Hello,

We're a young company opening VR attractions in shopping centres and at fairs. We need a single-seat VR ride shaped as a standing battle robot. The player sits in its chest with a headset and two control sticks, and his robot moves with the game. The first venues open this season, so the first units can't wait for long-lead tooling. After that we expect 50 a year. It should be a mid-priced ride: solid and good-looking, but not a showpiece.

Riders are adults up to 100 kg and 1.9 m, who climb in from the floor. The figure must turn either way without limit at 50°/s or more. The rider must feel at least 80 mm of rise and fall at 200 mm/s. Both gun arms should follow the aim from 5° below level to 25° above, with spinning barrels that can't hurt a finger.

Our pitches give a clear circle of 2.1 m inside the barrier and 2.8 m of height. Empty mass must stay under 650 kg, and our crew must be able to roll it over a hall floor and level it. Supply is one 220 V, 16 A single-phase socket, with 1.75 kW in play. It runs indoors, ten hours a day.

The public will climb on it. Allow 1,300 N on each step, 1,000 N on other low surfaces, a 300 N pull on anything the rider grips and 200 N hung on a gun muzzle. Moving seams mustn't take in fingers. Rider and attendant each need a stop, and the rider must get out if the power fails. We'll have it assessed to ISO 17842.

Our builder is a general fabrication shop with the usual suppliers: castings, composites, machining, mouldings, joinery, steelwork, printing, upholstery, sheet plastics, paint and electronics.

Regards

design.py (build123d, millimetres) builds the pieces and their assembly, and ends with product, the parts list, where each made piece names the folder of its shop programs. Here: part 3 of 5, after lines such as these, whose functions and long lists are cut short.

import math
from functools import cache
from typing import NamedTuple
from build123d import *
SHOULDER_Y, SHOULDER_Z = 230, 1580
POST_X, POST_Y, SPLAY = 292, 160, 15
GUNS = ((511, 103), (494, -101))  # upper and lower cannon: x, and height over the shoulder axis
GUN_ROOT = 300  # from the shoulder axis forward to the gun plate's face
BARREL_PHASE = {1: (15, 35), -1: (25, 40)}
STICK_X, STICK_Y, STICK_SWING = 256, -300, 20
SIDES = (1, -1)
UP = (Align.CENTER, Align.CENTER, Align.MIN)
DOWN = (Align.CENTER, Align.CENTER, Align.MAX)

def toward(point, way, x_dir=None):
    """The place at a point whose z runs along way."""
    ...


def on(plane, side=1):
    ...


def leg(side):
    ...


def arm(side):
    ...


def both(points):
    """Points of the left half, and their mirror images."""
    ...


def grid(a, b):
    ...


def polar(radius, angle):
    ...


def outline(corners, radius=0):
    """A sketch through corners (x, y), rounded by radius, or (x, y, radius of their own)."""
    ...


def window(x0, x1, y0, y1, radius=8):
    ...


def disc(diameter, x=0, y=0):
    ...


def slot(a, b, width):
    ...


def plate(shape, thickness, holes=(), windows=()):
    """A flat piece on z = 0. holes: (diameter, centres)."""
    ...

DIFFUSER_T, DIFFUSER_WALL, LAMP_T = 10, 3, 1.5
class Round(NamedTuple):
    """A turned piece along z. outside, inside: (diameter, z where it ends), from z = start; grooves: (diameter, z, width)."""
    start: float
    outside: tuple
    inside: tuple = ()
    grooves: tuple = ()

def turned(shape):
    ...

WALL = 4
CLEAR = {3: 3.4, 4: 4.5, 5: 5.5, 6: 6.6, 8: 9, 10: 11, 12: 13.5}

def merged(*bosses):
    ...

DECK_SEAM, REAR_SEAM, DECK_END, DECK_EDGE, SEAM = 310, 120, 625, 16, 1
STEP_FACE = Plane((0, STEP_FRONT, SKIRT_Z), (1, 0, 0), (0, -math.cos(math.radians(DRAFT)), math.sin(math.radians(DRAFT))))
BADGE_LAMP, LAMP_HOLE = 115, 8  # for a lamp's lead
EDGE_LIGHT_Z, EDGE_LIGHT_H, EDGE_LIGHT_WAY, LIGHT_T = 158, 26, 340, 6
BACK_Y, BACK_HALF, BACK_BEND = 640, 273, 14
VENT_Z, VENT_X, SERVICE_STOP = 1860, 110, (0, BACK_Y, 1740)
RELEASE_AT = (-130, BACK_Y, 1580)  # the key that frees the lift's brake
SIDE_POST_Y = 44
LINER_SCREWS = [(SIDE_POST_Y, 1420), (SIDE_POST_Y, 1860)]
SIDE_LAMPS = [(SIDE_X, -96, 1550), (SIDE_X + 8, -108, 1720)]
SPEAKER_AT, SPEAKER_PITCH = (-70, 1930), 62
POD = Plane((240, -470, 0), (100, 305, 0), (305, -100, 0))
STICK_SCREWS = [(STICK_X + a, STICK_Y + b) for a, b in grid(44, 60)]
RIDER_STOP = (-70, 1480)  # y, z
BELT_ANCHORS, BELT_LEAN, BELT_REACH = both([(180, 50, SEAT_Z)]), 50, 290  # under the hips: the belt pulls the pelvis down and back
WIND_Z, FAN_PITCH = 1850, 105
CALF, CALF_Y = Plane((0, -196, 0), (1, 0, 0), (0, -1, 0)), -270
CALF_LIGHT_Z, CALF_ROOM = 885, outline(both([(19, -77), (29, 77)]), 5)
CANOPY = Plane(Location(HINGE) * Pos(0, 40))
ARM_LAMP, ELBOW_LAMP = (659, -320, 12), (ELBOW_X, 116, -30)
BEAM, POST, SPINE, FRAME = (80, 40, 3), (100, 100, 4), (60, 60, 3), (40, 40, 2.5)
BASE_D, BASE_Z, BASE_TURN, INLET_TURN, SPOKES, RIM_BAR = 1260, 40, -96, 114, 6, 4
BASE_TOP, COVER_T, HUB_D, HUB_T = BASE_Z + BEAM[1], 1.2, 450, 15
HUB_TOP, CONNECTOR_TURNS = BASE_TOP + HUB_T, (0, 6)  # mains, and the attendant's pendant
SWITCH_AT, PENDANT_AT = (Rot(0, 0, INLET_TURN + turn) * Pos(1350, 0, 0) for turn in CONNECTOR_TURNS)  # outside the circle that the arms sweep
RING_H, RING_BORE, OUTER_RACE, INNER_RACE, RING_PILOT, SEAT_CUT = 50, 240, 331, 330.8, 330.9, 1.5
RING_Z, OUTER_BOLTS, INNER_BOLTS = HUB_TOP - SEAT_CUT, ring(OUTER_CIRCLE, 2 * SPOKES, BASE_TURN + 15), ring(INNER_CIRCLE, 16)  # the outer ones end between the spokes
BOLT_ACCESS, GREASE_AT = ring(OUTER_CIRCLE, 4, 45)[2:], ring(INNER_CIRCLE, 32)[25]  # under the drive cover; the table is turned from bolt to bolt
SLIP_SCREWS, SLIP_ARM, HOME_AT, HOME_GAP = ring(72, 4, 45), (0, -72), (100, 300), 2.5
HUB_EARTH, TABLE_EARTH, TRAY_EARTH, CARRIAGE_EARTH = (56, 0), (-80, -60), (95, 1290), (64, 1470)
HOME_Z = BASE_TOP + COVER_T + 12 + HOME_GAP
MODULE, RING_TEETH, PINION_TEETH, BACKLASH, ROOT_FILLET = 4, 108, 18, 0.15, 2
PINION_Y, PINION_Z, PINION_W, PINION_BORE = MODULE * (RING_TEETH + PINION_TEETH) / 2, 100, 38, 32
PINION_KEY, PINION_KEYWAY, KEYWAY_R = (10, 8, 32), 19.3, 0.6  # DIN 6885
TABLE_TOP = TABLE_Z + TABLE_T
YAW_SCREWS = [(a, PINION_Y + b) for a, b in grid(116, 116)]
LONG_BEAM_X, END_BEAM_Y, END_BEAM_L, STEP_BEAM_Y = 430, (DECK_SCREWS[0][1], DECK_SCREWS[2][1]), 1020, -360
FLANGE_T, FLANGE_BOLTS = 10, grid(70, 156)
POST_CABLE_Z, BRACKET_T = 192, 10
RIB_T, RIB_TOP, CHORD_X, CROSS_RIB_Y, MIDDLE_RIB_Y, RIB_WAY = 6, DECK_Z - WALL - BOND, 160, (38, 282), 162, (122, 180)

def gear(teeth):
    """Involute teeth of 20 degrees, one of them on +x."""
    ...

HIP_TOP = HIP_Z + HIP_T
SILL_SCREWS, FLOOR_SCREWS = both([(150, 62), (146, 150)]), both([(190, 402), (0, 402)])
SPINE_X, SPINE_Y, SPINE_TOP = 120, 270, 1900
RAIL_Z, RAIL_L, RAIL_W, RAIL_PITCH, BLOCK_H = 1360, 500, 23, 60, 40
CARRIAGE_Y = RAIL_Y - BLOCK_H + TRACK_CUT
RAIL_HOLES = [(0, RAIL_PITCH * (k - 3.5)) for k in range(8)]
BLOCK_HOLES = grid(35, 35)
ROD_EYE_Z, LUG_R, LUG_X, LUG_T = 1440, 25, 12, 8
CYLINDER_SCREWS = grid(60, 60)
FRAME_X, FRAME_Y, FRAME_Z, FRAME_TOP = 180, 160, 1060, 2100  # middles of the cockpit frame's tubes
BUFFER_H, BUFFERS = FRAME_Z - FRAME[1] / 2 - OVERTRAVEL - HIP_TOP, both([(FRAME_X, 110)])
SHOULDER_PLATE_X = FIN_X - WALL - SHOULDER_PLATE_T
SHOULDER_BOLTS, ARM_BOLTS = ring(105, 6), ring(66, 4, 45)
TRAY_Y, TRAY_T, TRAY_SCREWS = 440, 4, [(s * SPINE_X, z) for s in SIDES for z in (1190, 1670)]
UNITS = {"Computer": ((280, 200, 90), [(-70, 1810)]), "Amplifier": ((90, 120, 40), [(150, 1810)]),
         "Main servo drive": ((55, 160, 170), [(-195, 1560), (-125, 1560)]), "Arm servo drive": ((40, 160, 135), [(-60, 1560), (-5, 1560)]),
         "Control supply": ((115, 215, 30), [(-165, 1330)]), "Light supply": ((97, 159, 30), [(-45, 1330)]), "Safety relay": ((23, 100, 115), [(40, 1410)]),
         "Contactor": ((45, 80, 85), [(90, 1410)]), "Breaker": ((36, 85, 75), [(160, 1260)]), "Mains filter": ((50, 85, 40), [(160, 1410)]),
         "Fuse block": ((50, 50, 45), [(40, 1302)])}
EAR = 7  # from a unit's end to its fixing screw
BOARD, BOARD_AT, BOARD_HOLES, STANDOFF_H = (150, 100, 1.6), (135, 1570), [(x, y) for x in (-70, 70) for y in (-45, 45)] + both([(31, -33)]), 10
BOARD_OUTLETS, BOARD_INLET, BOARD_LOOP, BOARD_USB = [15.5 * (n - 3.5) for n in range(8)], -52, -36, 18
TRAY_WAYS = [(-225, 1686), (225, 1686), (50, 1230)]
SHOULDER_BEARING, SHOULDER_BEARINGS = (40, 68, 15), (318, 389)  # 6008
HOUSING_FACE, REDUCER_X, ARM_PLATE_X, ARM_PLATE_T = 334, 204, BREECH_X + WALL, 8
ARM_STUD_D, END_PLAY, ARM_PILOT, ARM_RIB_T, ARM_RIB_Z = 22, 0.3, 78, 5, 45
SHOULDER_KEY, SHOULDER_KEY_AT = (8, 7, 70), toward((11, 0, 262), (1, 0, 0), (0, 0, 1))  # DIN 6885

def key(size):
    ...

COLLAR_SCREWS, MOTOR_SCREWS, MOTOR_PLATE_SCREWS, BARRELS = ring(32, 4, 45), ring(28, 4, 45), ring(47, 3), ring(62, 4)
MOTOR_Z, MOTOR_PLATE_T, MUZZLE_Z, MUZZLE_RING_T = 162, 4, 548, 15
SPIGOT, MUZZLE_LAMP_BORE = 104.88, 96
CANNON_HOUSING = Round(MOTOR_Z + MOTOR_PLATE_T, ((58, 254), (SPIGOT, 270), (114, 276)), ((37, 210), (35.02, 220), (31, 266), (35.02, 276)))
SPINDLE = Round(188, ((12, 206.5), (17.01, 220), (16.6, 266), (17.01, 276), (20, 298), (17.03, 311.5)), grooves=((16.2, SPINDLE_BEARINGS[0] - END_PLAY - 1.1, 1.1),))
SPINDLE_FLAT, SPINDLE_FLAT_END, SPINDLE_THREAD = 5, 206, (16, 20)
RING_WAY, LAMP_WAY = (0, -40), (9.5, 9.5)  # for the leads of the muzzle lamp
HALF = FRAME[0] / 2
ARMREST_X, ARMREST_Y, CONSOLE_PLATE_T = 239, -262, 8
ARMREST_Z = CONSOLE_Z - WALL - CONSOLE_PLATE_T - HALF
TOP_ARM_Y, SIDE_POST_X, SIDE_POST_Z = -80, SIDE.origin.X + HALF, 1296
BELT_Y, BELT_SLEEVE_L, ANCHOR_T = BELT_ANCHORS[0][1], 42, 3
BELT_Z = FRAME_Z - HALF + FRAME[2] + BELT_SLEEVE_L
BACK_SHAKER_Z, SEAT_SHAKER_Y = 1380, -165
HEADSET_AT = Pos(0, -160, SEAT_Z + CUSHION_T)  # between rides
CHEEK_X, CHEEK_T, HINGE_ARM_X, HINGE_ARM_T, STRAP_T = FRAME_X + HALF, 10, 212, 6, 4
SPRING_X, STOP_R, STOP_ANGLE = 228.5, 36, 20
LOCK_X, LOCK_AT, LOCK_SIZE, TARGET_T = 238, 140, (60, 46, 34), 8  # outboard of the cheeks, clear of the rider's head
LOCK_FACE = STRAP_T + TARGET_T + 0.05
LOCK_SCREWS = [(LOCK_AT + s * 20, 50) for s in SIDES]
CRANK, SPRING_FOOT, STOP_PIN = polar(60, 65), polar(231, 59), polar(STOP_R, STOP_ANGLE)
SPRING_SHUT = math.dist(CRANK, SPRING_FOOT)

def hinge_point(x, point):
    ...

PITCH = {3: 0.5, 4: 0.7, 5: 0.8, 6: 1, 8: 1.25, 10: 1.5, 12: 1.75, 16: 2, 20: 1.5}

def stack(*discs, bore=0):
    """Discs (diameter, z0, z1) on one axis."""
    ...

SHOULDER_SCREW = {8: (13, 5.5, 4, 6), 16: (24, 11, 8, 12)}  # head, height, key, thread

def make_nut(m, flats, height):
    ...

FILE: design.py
def make_castor_wheel():
    return stack((50, -15.5, 15.5), bore=8.2)


def make_mains_connector():
    return stack((20, -14, 0), (28, 0, 4), (24, 4, 20))


def make_slewing_ring_outer():
    teeth, race = gear(RING_TEETH), stack((OUTER_RACE, 0, 42), (343, 19, 31))
    with BuildPart() as piece:
        extrude(teeth, amount=42, dir=(0, 0, 1))
        add(race, mode=Mode.SUBTRACT)
        with Locations(*[(*p, 42) for p in OUTER_BOLTS]):
            CounterBoreHole(CLEAR[12] / 2, 10, 14)
    return piece.part


def make_slewing_ring_inner():
    race = stack((INNER_RACE, 8, RING_H), (342.8, 19.05, 30.95), bore=RING_BORE)
    with BuildPart() as piece:
        add(race)
        with Locations(*[(*p, RING_H) for p in INNER_BOLTS]):
            Cylinder(6, 24, align=DOWN, mode=Mode.SUBTRACT)
        with Locations((*GREASE_AT, RING_H)):
            Cylinder(3, 10, align=DOWN, mode=Mode.SUBTRACT)
    return piece.part


GREASE_NIPPLE_D = 6  # thread, major diameter
GREASE_NIPPLE_DEEP = 5.5  # length of the thread
GREASE_NIPPLE_AF = 7  # hexagon, across flats
GREASE_NIPPLE_BODY = 3  # height of the hexagon
GREASE_NIPPLE_ANGLE = 0  # the head's lean from the thread's axis
GREASE_NIPPLE_Z = 3  # height at which the head's axis leaves the thread's
GREASE_NIPPLE_OUT = 0  # along the head's axis to its foot
GREASE_NIPPLE_HEAD = 6.5  # diameter of the head's bead, which the coupler grips


def make_grease_nipple_nipple():
    lean = math.radians(GREASE_NIPPLE_ANGLE)
    along = (math.sin(lean), 0, math.cos(lean))
    with BuildPart() as nipple:
        Cylinder(GREASE_NIPPLE_D / 2, GREASE_NIPPLE_DEEP, align=(Align.CENTER, Align.CENTER, Align.MAX))
        chamfer(nipple.edges().group_by(Axis.Z)[0], 0.6)
        with BuildSketch():
            RegularPolygon(GREASE_NIPPLE_AF / 2, 6, major_radius=False, rotation=30)  # a flat faces +x
        extrude(amount=GREASE_NIPPLE_BODY)
        with BuildSketch(Plane(origin=(0, 0, GREASE_NIPPLE_Z), x_dir=(along[2], 0, -along[0]), z_dir=(0, -1, 0))):  # half the head
            f = GREASE_NIPPLE_OUT
            Polygon((0, 0), (3, 0), (3, f), (2.45, f + 1.4), (2.45, f + 2.8), (GREASE_NIPPLE_HEAD / 2, f + 3.8), (GREASE_NIPPLE_HEAD / 2, f + 4.9), (1.6, f + 7.5), (0, f + 7.5), align=None)
        revolve(axis=Axis((0, 0, GREASE_NIPPLE_Z), along))
        with Locations(Plane(origin=(0, 0, GREASE_NIPPLE_Z), x_dir=(along[2], 0, -along[0]), z_dir=along).offset(GREASE_NIPPLE_OUT + 7.5)):
            Cylinder(1, 1, mode=Mode.SUBTRACT)
            with Locations((0, 0, -0.9)):
                Sphere(0.9)  # the ball that closes it
        with Locations((0, 0, -GREASE_NIPPLE_DEEP)):
            Cylinder(1.25, GREASE_NIPPLE_DEEP + GREASE_NIPPLE_Z, align=(Align.CENTER, Align.CENTER, Align.MIN), mode=Mode.SUBTRACT)
    return nipple.part


SWITCH_BOX, PENDANT = (200, 120, 90), (190, 72, 60)


def make_main_switch():
    """A cased switch with its rotary handle, the flap over its breaker, and the inlet for the hall's lead."""
    length, _, height = SWITCH_BOX
    with BuildPart() as unit:
        Box(*SWITCH_BOX, align=UP)
        fillet(unit.edges().filter_by(Axis.Z), 10)
        with Locations((-48, 0, height)):
            Cylinder(32, 6, align=UP)
            Box(56, 12, 26, align=UP)
        with Locations((44, 0, height)):
            Box(70, 60, 10, align=UP)
        with Locations(toward((length / 2, 0, height / 2), (1, 0, 0))):
            Cylinder(26, 40, align=UP)
    return unit.part


def make_pendant():
    """The attendant's hand station, with its reset and start buttons."""
    with BuildPart() as unit:
        Box(*PENDANT, align=UP)
        fillet(unit.edges().filter_by(Axis.Z), 12)
        with Locations((-55, 0, PENDANT[2]), (-10, 0, PENDANT[2])):
            Cylinder(15, 8, align=UP)
            Cylinder(11.5, 11, align=UP)
    return unit.part


def make_pendant_stop():
    return stack((30, 0, 8), (18, 8, 20), (40, 20, 32))


SLIP_TOP, SLIP_EYE, SLIP_PIN_L = 90, 20, 40


def make_slip_ring_stator():
    flange, can = plate(disc(84), 6, [(CLEAR[5], SLIP_SCREWS)]), stack((56, 6, 80))
    with BuildPart() as stator:
        add([flange, can])
        with Locations((0, 0, 20)):
            Cylinder(15.1, 70, align=UP, mode=Mode.SUBTRACT)
    return stator.part


def make_slip_ring_rotor():
    return merged(stack((30, 20.1, SLIP_TOP + 6)), Pos(0, 0, SLIP_TOP - 3) * plate(slot((0, 0), SLIP_ARM, 28), 3, [(SLIP_EYE, [SLIP_ARM])]))


def make_torque_arm_bush():
    """Soft rubber between the rotor's lever and its pin: it takes the rotor round and leaves it free to run out."""
    return stack((SLIP_EYE + 4, 0, 2), (SLIP_EYE + 0.8, -3, 0), bore=7.6)


def servo(size, length):
    """An AC servo motor with brake, encoder cap and two sockets, along z from its flange."""
    with BuildPart() as motor:
        Box(size, size, length - 30, align=UP)
        chamfer(motor.edges().filter_by(Axis.Z), size / 8)
        Box(size, size, 10, align=UP)
        Cylinder(0.45 * size, length, align=UP)
        with Locations((0, size / 2, length - 16), (0, size / 2, length - 60)):
            Box(22, 28, 20)
    return motor.part


def make_yaw_gear_motor():
    flange = plate(window(-70, 70, -70, 70, 10), FLANGE_T, [(CLEAR[10], [(x, y - PINION_Y) for x, y in YAW_SCREWS])])
    stages, motor = stack((90, -8, 0), (110, FLANGE_T, 90)), toward((0, -48, 136), (0, -1, 0)) * servo(80, 180)
    with BuildPart() as unit:
        add([flange, stages, motor])
        with Locations((0, 0, 90)):
            Box(96, 96, 94, align=UP)
        Cylinder(20.1, 80, mode=Mode.SUBTRACT)
    return unit.part


PINION_KEY_AT = toward((11, 0, PINION_W / 2), (1, 0, 0), (0, 0, 1))


def make_yaw_output_shaft():
    blank, keyway = stack((PINION_BORE - 0.02, 1, PINION_W), (40, PINION_W, 91.9)), key(PINION_KEY)
    with BuildPart() as shaft:
        add(blank)
        add(PINION_KEY_AT * keyway, mode=Mode.SUBTRACT)
        Cylinder(5, 24, align=UP, mode=Mode.SUBTRACT)
    return shaft.part


PROXIMITY_THREAD, PROXIMITY_L = 68, 75


def make_proximity_switch():
    return stack((12, 0, PROXIMITY_THREAD), (9, PROXIMITY_THREAD, PROXIMITY_L))


def rail_section(play):
    side, waist = RAIL_W / 2 + play, 8.3 + play
    return outline(both([(side, 0), (side, 10), (waist, 13), (waist, 15), (side, 17.5), (side, 22 + play)]))


def make_rail():
    section = Plane.XZ * rail_section(0)
    with BuildPart() as rail:
        extrude(section, amount=RAIL_L / 2, both=True)
        with Locations(*[(*p, 22) for p in RAIL_HOLES]):
            CounterBoreHole(3.5, 5.5, 9)
    return rail.part


def make_rail_block():
    section = Plane.XZ * rail_section(0.1)
    with BuildPart() as block:
        with Locations((0, 0, 5.5)):
            Box(48, 58, BLOCK_H - 5.5, align=UP)
            Box(46, 84, BLOCK_H - 7.5, align=UP)
        extrude(section, amount=50, both=True, mode=Mode.SUBTRACT)
        with Locations(*[(*p, BLOCK_H) for p in BLOCK_HOLES]):
            Cylinder(3, 8, align=DOWN, mode=Mode.SUBTRACT)
    return block.part


def make_lift_cylinder():
    """Belt case, extruded barrel and folded-back motor."""
    motor, room = Pos(0, 100, 70) * Rot(0, 0, 90) * servo(80, 180), stack((60.2, 165, 340), (40.2, 340, 360))
    with BuildPart() as cylinder:
        Box(75, 75, 360, align=UP)
        chamfer(cylinder.edges().filter_by(Axis.Z), 8)
        with Locations((0, 52, 0)):
            Box(90, 190, 70, align=UP)
        with Locations((0, 0, 340)):
            Box(78, 78, 20, align=UP)
        add(motor)
        add(room, mode=Mode.SUBTRACT)
        Cylinder(10, 338, align=UP)  # the ball screw
        with Locations(*CYLINDER_SCREWS):
            Cylinder(4, 18, align=UP, mode=Mode.SUBTRACT)
    return cylinder.part


def make_lift_rod():
    eye = ROD_EYE_Z - HIP_TOP
    blank = stack((60, 180, 225), (40, 225, eye - 46), (20, eye - 46, eye - 12))
    with BuildPart() as rod:
        add(blank)
        Cylinder(10.1, 355, align=UP, mode=Mode.SUBTRACT)
        with Locations(toward((0, 0, eye), (1, 0, 0))):
            Cylinder(21, 2 * LUG_X - 1)
            Cylinder(8, 30, mode=Mode.SUBTRACT)
    return rod.part


def make_buffer():
    return stack((8, -8, 0), (40, 0, BUFFER_H))


def make_arm_gear_motor():
    """Hollow-shaft hypoid reducer with its servo motor hanging below."""
    motor = toward((0, -72, 260), (0, -1, 0), (-1, 0, 0)) * servo(60, 170)
    with BuildPart() as unit:
        with BuildSketch(Plane.XY.offset(REDUCER_X + 4)):
            RectangleRounded(136, 144, 20)
        extrude(amount=SHOULDER_PLATE_X - REDUCER_X - 4)
        add(motor)
        Cylinder(23.1, 700, mode=Mode.SUBTRACT)
        with Locations((0, 0, 260)):
            Cylinder(45.1, 30.2, mode=Mode.SUBTRACT)
        with Locations((0, 0, SHOULDER_PLATE_X)):
            Cylinder(ARM_PILOT / 2, 5, align=DOWN, mode=Mode.SUBTRACT)
        with Locations(*[(*p, SHOULDER_PLATE_X) for p in SHOULDER_BOLTS]):
            Cylinder(4, 16, align=DOWN, mode=Mode.SUBTRACT)
    return unit.part


def make_arm_output_sleeve():
    blank = turned(Round(REDUCER_X, ((46, 245), (90, 275), (46, SHOULDER_BEARINGS[0])), ((30, SHOULDER_BEARINGS[0]),)))
    with BuildPart() as sleeve:
        add(blank)
        Box(18.3, SHOULDER_KEY[0], 700, align=(Align.MIN, Align.CENTER, Align.MIN), mode=Mode.SUBTRACT)
    return sleeve.part


def make_barrel_motor():
    blank = stack((12, -99, -96.5), (35.8, -96.5, -39.5), (36, -39.5, 0), (22, 0, 2.5))
    with BuildPart() as motor:
        add(blank)
        Cylinder(4.1, 14, mode=Mode.SUBTRACT)
        with Locations(*MOTOR_SCREWS):
            Cylinder(1.5, 14, mode=Mode.SUBTRACT)
    return motor.part


def flatted(diameter, z0, z1, flat, start):
    with BuildPart() as shaft:
        with Locations((0, 0, z0)):
            Cylinder(diameter / 2, z1 - z0, align=UP)
        with Locations((flat, 0, start)):
            Box(diameter, diameter, z1 - start, align=(Align.MIN, Align.CENTER, Align.MIN), mode=Mode.SUBTRACT)
    return shaft.part


def make_barrel_motor_shaft():
    return flatted(8, -6.9, 20, 3, 5)


def make_slip_coupling():
    start = MOTOR_Z + 8
    body, motor_end = stack((26, start, SPINDLE_FLAT_END)), flatted(8.04, start, MOTOR_Z + 20.2, 3.02, start)
    spindle_end = flatted(12.04, SPINDLE.start - 1, SPINDLE_FLAT_END, SPINDLE_FLAT + 0.02, SPINDLE.start - 1)
    with BuildPart() as coupling:
        add(body)
        add([motor_end, spindle_end], mode=Mode.SUBTRACT)
    return coupling.part


def make_lamp_ring_stator():
    return stack((46, 0, 3), (35, 3, 18), bore=29.2)


def make_muzzle_lamp():
    return stack((110, -2, 0), bore=MUZZLE_LAMP_BORE)


def make_hinge_bush():
    return stack((24, 0, 1), (18.08, 1, 6), bore=16.06)


def spring_eye(x, way):
    return Pos(0, 0, -5) * plate(slot((x, 0), (x + way * 14, 0), 16), 10, [(8.1, [(x, 0)])])


def make_gas_spring_tube():
    """On the crank: the rod points down, so that the oil lies on the seal and damps the opening."""
    mouth = SPRING_SHUT - 142
    eye, can, bore = spring_eye(SPRING_SHUT, -1), Rot(0, 90, 0) * stack((18, mouth, SPRING_SHUT - 20)), Rot(0, 90, 0) * stack((8.2, mouth, SPRING_SHUT - 26))
    with BuildPart() as spring:
        add([eye, can])
        add(bore, mode=Mode.SUBTRACT)
    return spring.part


def make_gas_spring_rod():
    return merged(spring_eye(0, 1), Rot(0, 90, 0) * stack((8, 18, 138)))


def make_canopy_switch():
    """The lock's magnet and reader, with the face toward -y."""
    length, depth, width = LOCK_SIZE
    return plate(window(LOCK_AT - length / 2, LOCK_AT + length / 2, LOCK_FACE, LOCK_FACE + depth, 5), width, [(CLEAR[5], LOCK_SCREWS)])


def make_lock_target():
    return stack((6, -STRAP_T, 0), (32, 0, TARGET_T))


STICK_PIVOT, STICK_FLANGE = 24, 4


def make_stick_base():
    flange = plate(window(-28, 28, -37, 37, 7), STICK_FLANGE, [(CLEAR[5], [(x - STICK_X, y - STICK_Y) for x, y in STICK_SCREWS])])
    with BuildPart() as base:
        add(flange)
        Cylinder(24, 50, align=DOWN)
        Cone(26, 19, STICK_PIVOT + 7, align=UP)
        with Locations((0, 0, STICK_PIVOT)):
            Sphere(15.1, mode=Mode.SUBTRACT)
            Cylinder(3.05, 36.2, rotation=(0, 90, 0), mode=Mode.SUBTRACT)
    return base.part


def make_stick_gimbal():
    with BuildPart() as gimbal:
        Cylinder(14, 8)
        Cylinder(3, 36, rotation=(0, 90, 0))
        Cylinder(9, 8, mode=Mode.SUBTRACT)
        Cylinder(2.05, 25.2, rotation=(90, 0, 0), mode=Mode.SUBTRACT)
    return gimbal.part


def make_stick_grip():
    with BuildPart() as grip:
        for z, y, a, b in ((34, 0, 19, 23), (50, 0, 15, 18), (95, -3, 17, 21), (130, -7, 15, 18), (158, -12, 19, 24)):
            with BuildSketch(Plane.XY.offset(z)):
                with Locations((0, y)):
                    Ellipse(a, b)
        loft()
        with Locations((0, 0, -4)):
            Cylinder(5, 44, align=UP)
        Cylinder(2, 25, rotation=(90, 0, 0))
        with Locations((0, -12, 158)):  # fire button and trigger
            Cylinder(8, 8)
        with Locations((0, -25, 126)):
            Box(10, 14, 26)
    return grip.part


def make_stop_button():
    return stack((22, -16, 0), (30, 0, 8), (18, 8, 20), (40, 20, 32))


def make_stop_contacts():
    with BuildPart() as block:
        with Locations((0, 0, -WALL)):
            Box(30, 40, 42, align=DOWN)
            Cylinder(11, 16 - WALL, align=DOWN, mode=Mode.SUBTRACT)
    return block.part


def make_release_key():
    return stack((22, -16, 0), (30, 0, 8), (14, 8, 10))


def make_release_unit():
    """The key switch's contacts, with battery and charger."""
    with BuildPart() as unit:
        with Locations((0, 0, -WALL)):
            Box(60, 80, 40, align=DOWN)
            Cylinder(11, 16 - WALL, align=DOWN, mode=Mode.SUBTRACT)
    return unit.part


def make_speaker():
    frame = plate(window(-38, 38, -38, 38, 6), 5, [(4, grid(SPEAKER_PITCH, SPEAKER_PITCH))])
    with BuildPart() as speaker:
        add(frame)
        Cone(37, 20, 24, align=UP)
        with Locations((0, 0, 24)):
            Cylinder(26, 14, align=UP)
        Cone(33, 10, 16, align=UP, mode=Mode.SUBTRACT)
    return speaker.part


def make_fan():
    frame = plate(window(-60, 60, -60, 60, 6), 25, [(4, grid(FAN_PITCH, FAN_PITCH)), (114, [(0, 0)])])
    with BuildPart() as fan:
        add(frame)
        Cylinder(21, 24, align=UP)
        Box(118, 5, 3, align=UP)
        Box(5, 118, 3, align=UP)
        with Locations(*[Rot(0, 0, 360 * k / 7) * Pos(36, 0, 14) * Rot(35, 0, 0) for k in range(7)]):
            Box(36, 22, 1.5)
    return fan.part


def make_shaker():
    return stack((6, -6, 0), (70, 0, 6), (62, 6, 28))


def make_lap_belt():
    """Webbing, buckle and two angled anchor plates, as it lies when fastened; the origin is between the anchors."""
    side = FRAME_X + 16
    loop = Pos(0, 0, 18) * Rot(-BELT_LEAN, 0, 0)
    webbing = loop * (outline(both([(side, 0), (side, -BELT_REACH, 130)])) - outline(both([(side - 2, 0), (side - 2, 2 - BELT_REACH, 128)])))
    with BuildPart() as belt:
        extrude(webbing, amount=22, both=True)
        with Locations(loop * Pos(0, -BELT_REACH - 2)):
            Box(70, 18, 54)
        with Locations(*both([(side - 2, 0)])):
            Box(ANCHOR_T, 36, 34, align=UP)
        with Locations(*both([(FRAME_X, 0)])):
            Box(28, 36, ANCHOR_T, align=UP)
            Cylinder(CLEAR[10] / 2, 10, mode=Mode.SUBTRACT)
    return belt.part


def make_headset():
    """Lying on its visor's lower face, with the head strap behind it."""
    with BuildPart() as headset:
        Box(186, 80, 92, align=UP)
        fillet(headset.edges(), 20)
        with Locations((0, 114, 46)):
            Cylinder(89, 36)
            Cylinder(86, 100, mode=Mode.SUBTRACT)
    return headset.part


def make_unit(name):
    """A cased electrical unit with two fixing ears, cooling slots and two terminal strips."""
    w, h, d = UNITS[name][0]
    foot = plate(window(-10, 10, -h / 2 - 2 * EAR, h / 2 + 2 * EAR, 3), 2, [(CLEAR[4], [(0, s * (h / 2 + EAR)) for s in SIDES])])
    with BuildPart() as unit:
        Box(w, h, d, align=UP)
        chamfer(unit.edges().group_by(Axis.Z)[-1], 1.5)
        add(foot)
        with Locations(*[(0, h * k / 12, d) for k in range(-2, 3)]):
            Box(0.7 * w, 3, 4, mode=Mode.SUBTRACT)
        with Locations(*[(0, s * (h / 2 - 10), d) for s in SIDES]):
            Box(0.8 * w, 12, 8, align=UP)
    return unit.part


def make_standoff():
    post, tail = make_nut(3, 5.5, STANDOFF_H), stack((3, -6, 3))
    return merged(post, tail)


def make_effects_board():
    w, h, t = BOARD
    return plate(window(-w / 2, w / 2, -h / 2, h / 2, 0), t, [(3.2, BOARD_HOLES)])


def make_lamp(room):
    """Self-adhesive LED sheet or strip, cut to lie under the whole of its diffuser."""
    return plate(offset(room, -1.5), LAMP_T)


# ---------------------------------------------------------------- places
def gun(side, number):
    x, z = GUNS[number]
    return arm(side) * toward((side * x, -GUN_ROOT, z), (0, -1, 0))


def shoulder(side):
    return toward((0, SHOULDER_Y, SHOULDER_Z), (side, 0, 0), (0, side, 0))


def arm_axle(side):
    return arm(side) * toward((0, 0, 0), (side, 0, 0), (0, side, 0))


def outward(points, frame=lambda side: Location(), x=None, way=1):
    """Places on the left, then on the right, whose z points away from the middle. x: in place of the points' own."""
    return [frame(s) * toward((s * (p[0] if x is None else x), *p[1:]), (s * way, 0, 0)) for s in SIDES for p in points]


def upward(points, z=None, way=1):
    return [toward((p[0], p[1], p[2] if z is None else z), (0, 0, way)) for p in points]


def rearward(points, y=None, way=1):
    return [toward((p[0], p[1] if y is None else y, p[-1]), (0, way, 0), (-way, 0, 0)) for p in points]


def across(x, points):
    return [toward((x, *p), (1, 0, 0)) for p in points]


def pair(plane, thickness):
    """The places of a flat piece: on this plane on the left, and turned over on the right."""
    return [on(plane), on(plane.offset(thickness), -1) * Rot(0, 180, 0)]


def crosswise(ys, thickness):
    """The places of a plate that stands across the machine about each y: on the left, then on the right."""
    return [pair(Plane.XZ.offset(-y - thickness / 2), thickness)[k] for k in (0, 1) for y in ys]


def lying(z, thickness):
    return pair(Plane.XY.offset(z), thickness)


def within(frames, places):
    return [frame * place for frame in frames for place in places]


def spring_place(side):
    foot, crank = (Vector(hinge_point(side * SPRING_X, p)) for p in (SPRING_FOOT, CRANK))
    return Location(Plane(foot, crank - foot, (1, 0, 0)))


PLACES = {}


def placed(name, piece, places):
    PLACES[name] = places if isinstance(places, list) else [places]
    return [place * piece for place in PLACES[name]]


# ---------------------------------------------------------------- words of the product
def every(*names):
    return [f"{name}-{k + 1}" for name in names for k in range(len(PLACES[name]))]


def share(k, parts, *names):
    """The copies of these pieces that belong to the k-th of so many like groups."""
    return [copy for name in names for n, copy in enumerate(every(name)) if n * parts // len(PLACES[name]) == k]


def place_of(copy):
    name, _, number = copy.rpartition("-")
    return PLACES[name][int(number) - 1]


def z_of(place, way=1):
    return [round(way * v, 6) for v in place.z_axis.direction]


def joined(how, host, *names):
    """Each copy of these pieces, joined to its own copy of host."""
    return [[copy, own, how] for k, own in enumerate(every(host)) for copy in share(k, len(PLACES[host]), *names)]


def spanning(how, name, host):
    """Each copy of a piece, joined to every copy of host."""
    return [[a, b, how] for a in every(name) for b in every(host)]


def beam_under(point):
    y = round(point.Y)
    return f"End beam-{END_BEAM_Y.index(y) + 1}" if y in END_BEAM_Y else f"Long beam-{1 if point.X > 0 else 2}"


def put(copies, way=1, travel=80):
    """Steps that bring these copies in: from a direction, or along their own z from its +1 or -1 end."""
    steps = {}
    for copy in copies:
        steps.setdefault(tuple(z_of(place_of(copy), way) if way in SIDES else way), []).append(copy)
    return [{"put": names, "from": list(direction), "travel": travel} for direction, names in steps.items()]


def each(copies, way=1, travel=80):
    return [step for copy in copies for step in put([copy], way, travel)]


def along(copies, *moves):
    """A step whose way in is these straight moves, given from its place outward."""
    return [{"put": copies, "path": [list(move) for move in moves]}]


def group(name, first, steps, way, travel, last=None):
    """Built aside, and brought in from a direction; with last, it arrives so far off its place and is moved home from there."""
    way_in = along(["@" + name], last, [travel * v for v in way]) if last else [{"put": ["@" + name], "from": list(way), "travel": travel}]
    return [{"group": name, "steps": [{"put": first}, *steps]}, *way_in]


def made(material, finish, *names):
    return {name: {"folder": name.lower().replace(" ", "_"), "material": material, "finish": finish} for name in names}


def handed(*names):
    return [f"{name} {hand}" for name in names for hand in ("left", "right")]


def bought(what, material, finish, grams, *threads):
    return {"bought": what, "material": material, "finish": finish, "grams": grams, **({"threads": [t for some in threads for t in some]} if threads else {})}


def standard(what, *names):
    return {name: {"bought": what} for name in names}


def tapped(m, points, z0, z1, male=False):
    return [{"male": male, "d": m, "pitch": PITCH[m], "from": [*p, z0], "to": [*p, z1]} for p in points]


def threaded(m, z0, z1):
    return tapped(m, [(0, 0)], z0, z1, True)


def shoulder_screw(d, length, thread, grams):
    m = SHOULDER_SCREW[d][3]
    return bought(f"shoulder screw {d} x {length}, M{m} x {thread}", "alloy steel", "blackened steel", grams, threaded(m, -length, -length - thread))


ABOVE, BELOW, FRONT, REAR = (0, 0, 1), (0, 0, -1), (0, -1, 0), (0, 1, 0)
HANDS = ((0, 1, "left"), (1, -1, "right"))
FLANK_LIGHTS = ("Flank light-1", "Flank light right-1")
ROTORS = [f"{hand} {row} barrels" for hand in ("left", "right") for row in ("upper", "lower")]

def base_order():
    return [{"put": every("Hub plate")}, *put(every("Ring nut")), *put(every("Base spoke"), BELOW), *put(every("Foot block"), BELOW), *put(every("Castor pad"), BELOW), *each(every("Base cover", "Gear guard"), ABOVE),
            *put(every("Base rim"), BELOW), *put(every("Home target", "Home target nut", "Hub grommet")), *put(every("Leveller nut"), BELOW), *put(every("Leveller"), BELOW),
            *[step for k in range(4) for step in put(share(k, 4, "Castor fork", "Castor wheel"), BELOW)], *put(every("Mains connector", "Pendant connector")), *put(every("Connector nut"), -1, 30), *put(["Earth stud-1"]),
            *put(every("Slewing ring outer", "Slewing ring inner"), ABOVE), *put(every("Ring bolt"))]


def post_bolt_order(name, rise):
    return [step for s in SIDES for step in along([c for c in every(name) if s * (place_of(c).position.Y - POST_Y) > 0], (0, 0, rise), (0, s * 1000, 0))]


def turntable_order():
    frame = [*each(every("Long beam", "Step beam", "End beam", "Step leg", "Step plate", "Deck rib", "Chord rib", "Cross rib", "Middle rib"), ABOVE), *put(every("Pod bracket"), BELOW, 200),
             *put(every("Deck stud", "Foot stud", "Drive cover stud")), *each(["Home switch-1", "Lock nut-1", "Lock nut-2", "Earth stud-2"]), *put(every("Beam plug", "Rib grommet"), 1, 30)]
    pinion = [*put(every("Pinion key"), 1, 20), *each(every("Pinion", "Pinion washer", "Pinion screw"), BELOW)]
    steps = [*group("turntable", every("Table plate"), frame, ABOVE, 200), *put(every("Table bolt", "Grease nipple")),
             *put(every("Slip ring stator", "Slip ring rotor"), ABOVE, 200), *put(every("Slip ring screw", "Torque arm bush"), 1, 200), *put(every("Torque arm screw")),
             *group("yaw drive", every("Yaw gear motor", "Yaw output shaft"), pinion, ABOVE, 200), *put(every("Yaw motor screw"))]
    for k, _, hand in HANDS:
        foot, head = share(k, 2, "Post flange")
        steps += group(f"{hand} post", [foot], [*each([f"Leg post-{k + 1}", head], ABOVE), *put(share(k, 2, "Ankle stud", "Thigh stud")), *put(share(k, 2, "Post grommet"))], ABOVE, 300)
    return steps + post_bolt_order("Post foot bolt", 300)


def spine_order():
    frame = [*put(every("Spine tube"), ABOVE), *put(every("Spine gusset", "Stop bridge"), REAR), *put(every("Rail pad"), FRONT), *put(every("Shoulder beam"), ABOVE),
             *[step for k, s, _ in HANDS for step in put([f"Shoulder plate-{k + 1}"], (s, 0, 0))], *put(every("Flank stud", "Tray stud")), *put(every("Hip grommet"), 1, 20)]
    steps = [*group("spine", every("Hip plate"), frame, ABOVE, 200), *post_bolt_order("Post head bolt", -100)]
    for k, s, hand in HANDS:
        def own(*names):
            return share(k, 2, *names)
        inner, outer = zip(own("Shoulder bearing inner"), own("Shoulder bearing outer"))
        cartridge = [*put(outer, -1, 220), *each(own("Shoulder spacer", "Shoulder housing"), -1, 220), *put(inner, -1, 150), *put(own("Shoulder key"), 1, 20)]  # built under the press
        steps += [*put(own("Rail")), *put(own("Rail screw")), *each(own("Rail block"), ABOVE, 900), *put(own("Arm gear motor", "Arm output sleeve"), (-s, 0, 0), 30),
                  *group(f"{hand} shoulder", own("Shoulder shaft"), cartridge, (s, 0, 0), 220), *put(own("Shoulder bolt"), 1, 120), *put(own("Shoulder circlip"), -1, 20)]
    return steps + [*put(every("Buffer"), 1, 20), *put(every("Lift cylinder", "Lift rod"), REAR, 300), *put(every("Cylinder screw"))]


def cockpit_order():
    frame = [*put(every("Cross tube")[:2], ABOVE), *put(every("Seat plate", "Upright"), ABOVE), *put(["Cross tube-3"], ABOVE),
             *[step for k, s, _ in HANDS for step in put([f"Seat knee-{k + 1}"], (s, 0, 0))], *put(every("Hanger", "Apron", "Belt nut"), BELOW),
             *put(every("Foot rail"), BELOW), *put(every("Cross tube")[3:], BELOW), *each(every("Carriage plate", "Lift lug"), REAR), *put(every("Top arm"), FRONT),
             *put(every("Armrest spacer")), *each(every("Armrest tube", "Console plate", "Post knee", "Side post", "Top tie"), ABOVE),
             *put(every("Sill stud", "Shoulder stud", "Hood stud")), *put([*every("Rivet nut", "Footrest nut", "Tube plug", "Armrest plug"), "Earth stud-4"], 1, 30)]
    return [*group("cockpit frame", every("Seat rail"), frame, FRONT, 500), *put(every("Block screw")), *along(every("Lift pin"), (192, 0, 0), (0, 300, 0)), *put(every("Lift pin nut"), 1, 25),
            *put(every("Shaker"), 1, 500)]


def tray_order():
    steps = [*put(every("Rear cover stud")), *put([*every("Tray grommet"), "Earth stud-3"]), *put(every(*UNITS, "Standoff"), REAR, 220), *put(every("Unit screw", "Effects board"), REAR, 220), *put(every("Board screw"))]
    return group("electronics", every("Tray"), steps, REAR, 300) + put(every("Tray screw"), 1, 220)


def pedestal_skin_order():
    trim = [*each(every("Step fascia", "Badge lamp", "Badge")), *[step for k, s, _ in HANDS for step in put(share(k, 2, "Step band"), (s, 0, 0))]]
    steps = [*[step for k, s, _ in HANDS for step in along(share(k, 2, "Deck board"), (0, 0, 70), (s * 800, 0, 0))],
             *group("step", every("Step housing"), trim, ABOVE, 500), *put(every("Step tread")), *put(every("Step screw")),
             *put(every("Rear deck"), REAR, 600)]
    for k, s, hand in HANDS:
        steps += group(f"{hand} deck", every(f"Deck {hand}"), put(every(f"Edge light {hand}"), (s, -1, 0)), (s, 0, 0), 500, last=(0, 0, 140))
    for s, inner in zip(SIDES, ("Leg half right-1", "Leg half left-2")):
        steps += along([inner], *points_in(Rot(0, 0, s * SPLAY), (-s * 115, 0), (0, -190)), (s * 55, -55, 0), (0, 0, 200), (0, -1000, 0))
    steps += [*each(["Leg half left-1", "Leg half right-2"], 1, 130), *put(every("Leg screw"), 1, 200)]
    for k, s, hand in HANDS:
        def own(*names):
            return share(k, 2, *names)
        steps += [*each(own("Calf pad left", "Calf pad right", "Ankle cap", "Heel spur", "Heel grille") + every(f"Thigh pad {hand}"), 1, 30),
                  *put(own("Knee guard"), tuple((Rot(0, 0, s * SPLAY) * Pos(0, -1, 1)).position), 30), *put(own("Knee clasp"), 1, 20),
                  *group(f"{hand} foot", own("Foot"), each(own(*handed("Foot cheek"), "Ankle wheel"), ABOVE, 200), tuple((Rot(0, 0, s * SPLAY) * Pos(0, -1)).position), 200), *put(own("Foot screw"), 1, 30)]
    steps += [*put(every("Hip sill"), FRONT, 400), *put(every("Bay floor"), REAR, 300),
              *along(every("Floor screw")[:len(SILL_SCREWS)], (0, 0, -30), (0, -900, 0)), *along(every("Floor screw")[len(SILL_SCREWS):], (0, 0, -30), (0, 500, 0))]
    return [*steps, *put(every("Deck screw")), *put(every("Pod board"), ABOVE), *put(every(*handed("Side pod")), ABOVE, 200), *put(every("Pod screw"))]


def torso_skin_order():
    steps = []
    for k, s, hand in HANDS:
        out = (s, 0, 0)
        base = group(f"{hand} fin base", every(f"Fin base {hand}"), each(share(k, 2, "Fin screw", "Fin nut", "Fin pivot")), out, 80)
        fin = [*base, *put(every(f"Fin blade {hand}"), ABOVE), *put(share(k, 2, "Sight"), (-s, 0, 0))]
        steps += [*group(f"{hand} flank", every(f"Flank {hand}"), put(every(f"Hip cap {hand}")), out, 200), *put(share(k, 2, "Flank screw")),
                  *group(f"{hand} fin", share(k, 2, "Fin plate"), fin, (s, 0, 1), 200), *each(share(k, 2, "Fin washer", "Fin bolt"))]
    cover = [*put(every("Fan")[:2]), *put(every("Fan screw")[:8]), *put(["Stop button-3"]), *put(["Stop contacts-3"], -1),
             *put(every("Release key")), *put(every("Release unit"), -1)]
    return steps + group("rear cover", every("Rear cover"), cover, REAR, 500) + put(every("Rear cover screw"))


def cockpit_skin_order():
    steps = [*put(every("Seat pan"), FRONT, 500), *put(every("Pan screw"), 1, 40),
             *group("calf panel", every("Calf panel"), each(every("Calf bezel", "Calf lamp", "Calf light")), FRONT, 400), *put(every("Calf screw")),
             *put(every("Footrest"), FRONT, 300), *put(every("Footrest tread"), FRONT, 300), *put(every("Footrest screw")),
             *group("tub", every("Tub"), [*put(["Fan-3"]), *put(every("Fan screw")[8:]), *put(every("Back cushion"))], FRONT, 600), *put(every("Tub screw")),
             *put(every("Seat cushion"), ABOVE, 8), *each(every("Belt sleeve", "Lap belt", "Belt bolt"))]
    return steps


def cockpit_side_order():
    steps = []
    for k, s, hand in HANDS:
        def own(*names):
            return share(k, 2, *names)
        liner = [*put(own("Speaker")), *put(own("Speaker screw")), *put([f"Stop button-{k + 1}"]), *put([f"Stop contacts-{k + 1}"], -1)]
        steps += [*group(f"{hand} liner", own("Side liner"), liner, (s, 0, 0), 400, last=(0, -70, 0)),
                  *[step for copy, (_, z) in zip(own("Liner screw"), LINER_SCREWS) for step in along([copy], (-s * 100, 0, 0), (0, 0, 1330 - z), (0, -1000, 0))],
                  *along(every(f"Console {hand}"), (0, -46, 0), (0, 0, 80), (0, -600, 0)),
                  *put(own("Stick base", "Stick gimbal", "Stick grip"), ABOVE), *put(own("Stick screw"), 1, 25),
                  *group(f"{hand} pod stay", own("Pod stay"), put(own("Pod plate"), (s, 0, 0)), (s, 0, 0), 400, last=(0, 0, 10)), *along(own("Stay bolt"), (0, 0, -90), (0, -600, 0)),
                  *group(f"{hand} side", every(f"Cockpit side {hand}"), each([*own("Side lamp", "Waist lamp", "Waist light"), FLANK_LIGHTS[k]], (s, 0, 0)), (s, 0, 0), 200), *put(own("Side screw")),
                  *group(f"{hand} pod", every(f"Hand pod {hand}"), put(own("Pod boss")), z_of(on(POD, s)), 200), *put(own("Hand pod screw")),
                  *along(every(f"Hinge cap {hand}"), (s * 14, 0, 0), (0, -500, 200))]
    return steps + group("hood", every("Hood"), put(every("Brow")), ABOVE, 200) + put(every("Hood screw"))


def cannon_order(n):
    def own(*names):
        return share(n, 4, *names)
    ahead = z_of(place_of(own("Spindle")[0]))
    rear, front = zip(own("Spindle bearing inner"), own("Spindle bearing outer"))
    motor = group(f"motor {n + 1}", own("Barrel motor", "Barrel motor shaft"), [*put(own("Motor plate")), *put(own("Motor screw"))], [-v for v in ahead], 80)
    steps = [*each(own("Rotor hub", "Hub screw")), *put(own("Lamp ring stator", "Lamp ring rotor"), -1, 120), *put(front, -1, 120), *each(own("Spindle spacer", "Cannon housing"), -1, 120), *put(rear, -1),
             *each(own("Spindle circlip", "Slip coupling"), -1), *motor, *put(own("Motor plate screw"), 1, 120), *put(own("Barrel")),
             *group(f"muzzle {n + 1}", own("Muzzle ring"), put(own("Muzzle lamp"), -1), ahead, 80), *put(own("Muzzle disc")), *each(own("Cannon sleeve", "Cannon collar"), -1, 220), *put(own("Sleeve screw"), 1, 30)]
    return group(f"cannon {n + 1}", own("Spindle"), steps, ahead, 100) + put(own("Collar screw"), 1, 30)


def arm_order():
    steps = []
    for k, s, hand in HANDS:
        def own(*names):
            return share(k, 2, *names)
        out = (s, 0, 0)
        frame = [*put(own("Gun plate", "Arm stud", "Elbow stud"), out), *put(own("Arm rib"), out), *put(own("Shoulder grommet", "Cannon grommet"), 1, 30),
                 *put(every(f"Breech cover {hand}"), 1, 200), *each(own("Breech screw", "Ammo belt", "Belt toe"))]
        steps += [*group(f"{hand} arm frame", own("Arm plate"), frame, out, 100), *put(own("Arm bolt")), *cannon_order(2 * k), *cannon_order(2 * k + 1),
                  *group(f"{hand} arm shell", every(f"Arm shell {hand}"), [*put(own("Arm lamp"), out), *put(own("Arm light")), *put(own("Arm liner"), (-s, 0, 0))], out, 300), *put(own("Arm screw")),
                  *group(f"{hand} elbow", every(f"Elbow pod {hand}"), each(own("Elbow lamp", "Elbow light", "Elbow rib")), out, 200), *put(own("Elbow screw"))]
    return steps


def canopy_order():
    ahead, behind = (z_of(Location(CANOPY), way) for way in SIDES)
    frame = [*put(every("Hinge arm"), behind), *put(every("Canopy hoop", "Canopy tab"), ahead), *put(every("Hinge bush"), -1), *put(every("Lock target"))]
    shell = [*put(every("Window rim")), *put(every("Chin"), -1, 300), *group("canopy frame", every("Canopy strap"), frame, behind, 200), *put(every("Canopy screw"))]
    steps = [*put(every("Hinge cheek"), FRONT, 400), *put(every("Cheek bolt")), *put(every("Lock spacer")),
             *[step for k, s, _ in HANDS for step in put(share(k, 2, "Canopy switch"), (s, 0, 0))], *put(every("Lock screw")),
             *group("canopy", every("Canopy"), shell, FRONT, 500), *put(every("Hinge pin", "Stop pin"), 1, 400), *put(every("Crank spacer"), 1, 20),
             *[step for s, nut in zip(SIDES, every("Lock nut")[2:]) for step in along([nut], (-s * 60, 0, 0), (0, 30, 0), (0, 0, 400))]]
    for k, s, _ in HANDS:
        past_post = (s * 45, 0, 0), (0, 0, -120), (0, -60, 0), (s * 600, 0, 0)
        steps += [*along(share(k, 2, "Spring spacer"), *past_post),
                  *along(share(k, 2, "Gas spring tube", "Gas spring rod"), (s * 40, 0, 0), (0, 0, -360), (0, -90, 0), (s * 600, 0, 0)),
                  *along(share(k, 2, "Spring foot pin"), *past_post)]
    return steps + put(every("Crank pin"), 1, 400)


def last_order():
    """The drive cover comes off the finished ride."""
    return [*along(every("Drive cover plate"), (0, 0, 152), (0, -1300, 0)), *along(every("Drive cover"), (0, 0, 152), (0, -1300, 0)), *put(every("Drive cover screw")), *along(every("Headset"), (0, 0, 30), (0, -700, 0)),
            *put(every("Main switch")), *put(every("Pendant", "Pendant stop"))]


# ---------------------------------------------------------------- cables
def cable(d, body, *corners):
    """A cable along straight runs with rounded corners. A name among the corners is the body that carries those after it."""
    stations = []
    for corner in corners:
        if isinstance(corner, str):
            body = corner
        else:
            stations.append((body, Vector(corner)))
    points, through = [p for _, p in stations], []
    for k, (body, p) in enumerate(stations):
        runs = [(points[n] - p, n - k) for n in (k - 1, k + 1) if 0 <= n < len(points)]
        cut = min(4 * d, *(run.length * (0.48 if 0 < k + way < len(points) - 1 else 0.9) for run, way in runs)) if len(runs) > 1 else 0
        through += [[body, [round(v, 1) for v in p + run.normalized() * cut], [round(v, 3) for v in run.normalized() * way]] for run, way in runs]
    return {"d": d, "finish": "black rubber", "through": through}


def port(name, end, dx=0, copy=0):
    """A terminal on the upper (1) or lower (-1) strip of a unit on the tray."""
    (_, h, d), places = UNITS.get(name) or ((*BOARD[:2], STANDOFF_H + BOARD[2]), [BOARD_AT])
    return dx - places[copy][0], TRAY_Y + TRAY_T + d + 4, places[copy][1] + end * (h / 2 - 4)


def lead(terminal, z):
    """From a terminal straight up or down to z."""
    return [terminal, (*terminal[:2], z)]


def jumper(d, a, b, z):
    return cable(d, "turntable", *lead(a, z), *reversed(lead(b, z)))


def points_in(frame, *points):
    return [(frame * Pos(*p)).position for p in points]


DRIVES = [(name, copy) for name in ("Main servo drive", "Arm servo drive") for copy in (0, 1)]
WAY_X, WAY_Z = TRAY_WAYS[1]
LOOM_END, BOARD_LOOM = (0, 164, 1750), (-BOARD_AT[0], 500, 1506)


def tray_cables():
    cables = [jumper(6, port("Breaker", 1, -10), port("Mains filter", -1, 14), 1335), jumper(6, port("Mains filter", 1, 8), port("Contactor", 1, -10), 1476),
              jumper(6, port("Mains filter", 1, -8), port("Computer", -1, -100), 1670), jumper(4, port("Safety relay", -1, -5), port("Contactor", -1, 12), 1335),
              *[jumper(6, port("Contactor", 1, 10), port(supply, 1), 1470) for supply in ("Control supply", "Light supply")],
              jumper(6, port("Control supply", -1, -30), port("Fuse block", -1, 18), 1190), jumper(4, port("Fuse block", 1, 8), port("Safety relay", -1, 5), 1342),
              jumper(5, port("Contactor", 1), port("Board", 1, -BOARD_LOOP), 1650), jumper(4, port("Computer", -1, -80), port("Board", 1, -BOARD_USB), 1660),
              jumper(4, port("Computer", 1, -100), port("Amplifier", 1, 25), 1935)]
    for n, (name, copy) in enumerate(DRIVES):
        cables += [jumper(6, port("Contactor", -1, -8), port(name, -1, -10, copy), 1296 + 8 * n), jumper(4, port("Computer", -1, 100 - 50 * n), port(name, 1, 0, copy), 1675),
                   jumper(4, port("Safety relay", 1, -6), port(name, 1, -10, copy), 1668 - 4 * n)]
    cables.append(cable(6, "turntable", *lead(port("Light supply", -1), 1180), (-222, 470, 1180), (-222, 470, 1650), *reversed(lead(port("Board", 1, -BOARD_INLET), 1650))))
    cables += [cable(3, "turntable", *lead(port("Board", -1, -x), 1494), BOARD_LOOM) for x in BOARD_OUTLETS]
    fork = (-190, 520, 1730)
    cables += [cable(6, "turntable", *lead(port("Fuse block", 1, -18), 1490), (-50, 520, 1560), (-60, 520, 1640), fork), cable(5, "turntable", fork, *reversed(lead(port("Amplifier", -1, -20), 1736)))]
    cables += [cable(3, "turntable", fork, (-130, 570, 1730), (-130, 570, 1775), (s * VENT_X, 622, 1775), (s * VENT_X, 622, VENT_Z - 60)) for s in SIDES]
    cables.append(cable(5, "turntable", *lead(port("Safety relay", 1, 4), 1660), (0, 606, 1695), (0, 606, SERVICE_STOP[2] - 20)))
    x, y, z = RELEASE_AT[0], BACK_Y - 24, RELEASE_AT[2] + 40
    cables += [cable(4, "turntable", *lead(port("Main servo drive", 1, 10, 1), 1650), (135, 629, 1650), (x + 10, 629, 1650), (x + 10, y, z)),
               cable(3, "turntable", fork, (x - 10, 600, 1700), (x - 10, y, z))]
    way = (-TRAY_WAYS[2][0], TRAY_WAYS[2][1])
    return cables + [cable(9, "turntable", *lead(port("Main servo drive", -1, 12, 1), way[1]), (way[0], 540, way[1]), (way[0], 425, way[1]), (-130, 420, 1202), (-130, SPINE_Y + 70, 1202),
                           (-54, SPINE_Y + 100, 1202))]


def earth_wires():
    z, filter_earth = BASE_Z + BEAM[1] / 2, port("Mains filter", -1, 18)
    tray_stud, (x, carriage_z), rear = (-TRAY_EARTH[0], TRAY_Y + TRAY_T + 9, TRAY_EARTH[1]), CARRIAGE_EARTH, CARRIAGE_Y
    wires = [cable(4, "base", *points_in(Rot(0, 0, INLET_TURN), (BASE_D / 2 - 14, -7, z), (400, -7, z), (200, -7, z - 12), (40, -7, z - 12)), (*HUB_EARTH, z - 12), (*HUB_EARTH, BASE_TOP - 9)),
             cable(4, "turntable", (-11, -11, 189), (*TABLE_EARTH, 189), (*TABLE_EARTH, TABLE_TOP + 9)),
             cable(4, "turntable", *lead(filter_earth, 1345), (tray_stud[0], filter_earth[1], tray_stud[2]), tray_stud),
             cable(4, "cockpit", LOOM_END, (x, rear + 30, 1600), (x, rear + 30, carriage_z), (x, rear + 9, carriage_z))]
    return [{**wire, "finish": "green plastic"} for wire in wires]


def down_post(side, v, w=0):
    """From under the tray, through the hip plate, down a post and through the chord rib; v and w set cables side by side."""
    u = 8 + w
    return [(side * 220, 470, 1110 + v), (side * (280 + v), 380, 1090), *points_in(leg(side), (-side * u, v, 1090), (-side * u, v, POST_CABLE_Z + w), (-side * 76, v, POST_CABLE_Z + w)),
            *[(side * (CHORD_X + dx), RIB_WAY[0] + v, RIB_WAY[1] + w) for dx in (24, -30)]]


def pedestal_cables():
    z, split_at = BASE_Z + BEAM[1] / 2, (-80, -580, 204)
    light_z = EDGE_LIGHT_Z + EDGE_LIGHT_H / 2
    return [
        cable(10, "base", *points_in(Rot(0, 0, INLET_TURN), (BASE_D / 2 - 14, 0, z), (400, 0, z), (200, 0, z - 12), (0, 0, z - 12), (0, 0, HUB_TOP))),
        cable(5, "base", *points_in(Rot(0, 0, INLET_TURN + CONNECTOR_TURNS[1]), (BASE_D / 2 - 14, 0, z), (400, 0, z), (200, -10, z - 12), (90, 0, z - 12), (0, 10, z - 12), (0, 10, HUB_TOP))),
        *[cable(d, "base", *points_in(at, (-size[0] / 2, 0, 30), (-170, 0, 30), (-260, 0, d / 2), (-420, s * 70, d / 2)),
                *points_in(Rot(0, 0, INLET_TURN + turn), (800, 0, d / 2), (710, 0, z), (BASE_D / 2 + 20, 0, z)))
          for d, at, size, turn, s in zip((10, 8), (SWITCH_AT, PENDANT_AT), (SWITCH_BOX, PENDANT), CONNECTOR_TURNS, (-1, 1))],
        cable(10, "turntable", *lead(port("Breaker", -1), 1130), *down_post(-1, -6), (-80, 0, 187), (-15, 0, 187)),
        cable(5, "turntable", *lead(port("Safety relay", -1), 1140), *down_post(-1, 2, 7), (0, 80, 187), (0, 15, 187)),
        cable(9, "turntable", *lead(port("Main servo drive", -1, 12), 1240), *down_post(1, 6), (90, 100, 200), (90, 84, 350), (11, 84, 338)),
        cable(4, "turntable", *lead(port("Main servo drive", -1), 1240), *down_post(1, -6), (66, 116, 184), (66, 130, 230), (76, 190, 230), (90, 230, 200), (*HOME_AT, 200),
              (*HOME_AT, HOME_Z + PROXIMITY_L)),
        cable(5, "turntable", BOARD_LOOM, (-204, 500, 1470), (-204, 500, 1130), *down_post(-1, 7), (-80, 60, 204), split_at),
        cable(3, "turntable", split_at, *points_in(on(STEP_FACE), (0, BADGE_LAMP, -50), (0, BADGE_LAMP, 0))),
        *[cable(3, "turntable", split_at, (s * EDGE_LIGHT_WAY, -580, light_z), (s * EDGE_LIGHT_WAY, 10 - DECK_END, light_z)) for s in SIDES]]


def cockpit_cables():
    x, y, z = LOOM_END
    over, switch = FRAME_TOP + HALF + 10, hinge_point(LOCK_X + 10, (LOCK_AT, LOCK_FACE + LOCK_SIZE[1]))
    gather = (0, 480, 1990)
    cables = [cable(12, "turntable", gather, (x, 340, 1990), (x, 340, 1660), "cockpit", (x, y, 1660), LOOM_END),
              cable(6, "turntable", *lead(port("Computer", 1, -60), 1990), gather), cable(6, "turntable", *lead(port("Amplifier", 1), 1990), gather),
              *[cable(5, "turntable", *lead(start, 1680), (-88, 500 + dy, 1720), (-88, 500 + dy, 1990), gather) for start, dy in ((BOARD_LOOM, 0), (port("Safety relay", 1), 50))],
              cable(3, "cockpit", LOOM_END, (x, y - 10, WIND_Z - 60)), cable(4, "cockpit", LOOM_END, (30, y, 1700), (0, y, BACK_SHAKER_Z + 31)),
              cable(4, "cockpit", LOOM_END, (70, y, 1700), (70, y, 1030), (70, -40, 1030), (70, -80, 1064), (70, -130, 1064), (70, SEAT_SHAKER_Y, 1056), (31, SEAT_SHAKER_Y, 1056)),
              cable(3, "cockpit", LOOM_END, (-70, y, 1700), (-70, y, 1030), (-70, -40, 1030), (-70, -80, 1064), (-70, -212, 1064), (0, -212, CALF_LIGHT_Z), (0, CALF_Y, CALF_LIGHT_Z)),
              cable(3, "cockpit", LOOM_END, (-130, y, 1700), (-130, y, 1150), (-150, 135, 1150), (-176, 128, 1150), (-FRAME_X - 14, BELT_Y + 18, BELT_Z + 14)),
              *[cable(4, "cockpit", LOOM_END, (s * 120, 200, 1900), (s * 212, 200, 2010), (s * 212, 200, over), (s * 212, 10, over), (s * switch[0], -14, over),
                      (s * switch[0], -14, switch[2] - 20), (s * switch[0], *switch[1:])) for s in SIDES],
              cable(5, "cockpit", LOOM_END, (70, 192, 1900), (70, 192, over), (70, 64, over), (145, 56, 2040), (145, 56, 1330), *points_in(HEADSET_AT, (130, 114, 46), (89, 114, 46)))]
    for s in SIDES:
        drop = (s * SIDE_POST_X, 5)
        fork = (*drop, SPEAKER_AT[1] + 30)
        cables += [cable(5, "cockpit", LOOM_END, (s * 150, 204, 1700), (s * 172, 204, 1620), (s * 172, 204, 1260), (s * 200, 204, ARMREST_Z), (s * ARMREST_X, 204, ARMREST_Z),
                         (s * ARMREST_X, STICK_Y + 17, ARMREST_Z)),
                   cable(6, "cockpit", LOOM_END, (s * 140, 192, 1900), (s * 225, 192, 2000), (s * 225, 192, over), (s * 225, SIDE_POST_Y, over), (s * 310, SIDE_POST_Y, over), (*drop, over), fork),
                   cable(4, "cockpit", fork, (*drop, RIDER_STOP[1]), (drop[0], RIDER_STOP[0] + 15, RIDER_STOP[1])),
                   cable(3, "cockpit", fork, (s * 336, SPEAKER_AT[0] + 26, SPEAKER_AT[1])),
                   *[cable(3, "cockpit", fork, (*drop, c + 30), (s * (a - 40), b, c), (s * a, b, c)) for a, b, c in SIDE_LAMPS]]
    return cables


def arm_cables():
    cables = []
    for k, s, hand in HANDS:
        def inside(*points):
            return points_in(arm(s), *[(s * x, y, z) for x, y, z in points])
        body, fork = f"{hand} arm", (470, 0, 0)
        cables += [cable(8, "turntable", *lead(port("Arm servo drive", 1, 10, k), WAY_Z - 6), (s * WAY_X, 560, WAY_Z - 6), (s * WAY_X, 390, WAY_Z - 6), (s * 180, 340, 1398),
                         (s * 180, SHOULDER_Y, 1398), (s * 216, SHOULDER_Y, 1398)),
                   cable(7, "turntable", *lead(BOARD_LOOM, WAY_Z - 60), (s * 40 - 135, 500, WAY_Z + 6), (s * WAY_X, 500, WAY_Z + 6), (s * WAY_X, 390, WAY_Z + 6),
                         (s * 165, 330, SHOULDER_Z), (s * 165, SHOULDER_Y, SHOULDER_Z), body, *inside(fork)),
                   cable(3, body, *inside(fork, (620, 0, 0), (620, *ARM_LAMP[1:]), ARM_LAMP)),
                   cable(3, body, *inside(fork, (770, 0, 0), (770, *ELBOW_LAMP[1:]), ELBOW_LAMP))]
        for n, (x, z) in enumerate(GUNS):
            front = CANNON_HOUSING.outside[-1][1] + 2
            cables += [cable(4, body, *inside(fork, (x, -60, z / 4), (x, -210, z / 2)), *points_in(gun(s, n), (0, 0, -40), (0, 0, MOTOR_Z - 99))),
                       cable(1.2, body, *points_in(gun(s, n), (0, 0, MOTOR_Z - 99), (0, -10, MOTOR_Z - 112), (*RING_WAY, MOTOR_Z - 112), (*RING_WAY, front), (0, -23, front))),
                       *[cable(1.2, ROTORS[2 * k + n], *points_in(gun(s, n) * Rot(0, 0, BARREL_PHASE[s][n]) * Pos(pole / 2, -pole / 2), (*LAMP_WAY, 296), (*LAMP_WAY, 324), (0, 0, 350),
                                                                  (0, 0, MUZZLE_Z - 6), (*polar(MUZZLE_LAMP_BORE / 2, 45), MUZZLE_Z - 1))) for pole in SIDES]]
    return cables


if __name__ == "__main__":
    spokes = [Rot(0, 0, BASE_TURN + 360 * k / SPOKES) for k in range(SPOKES)]
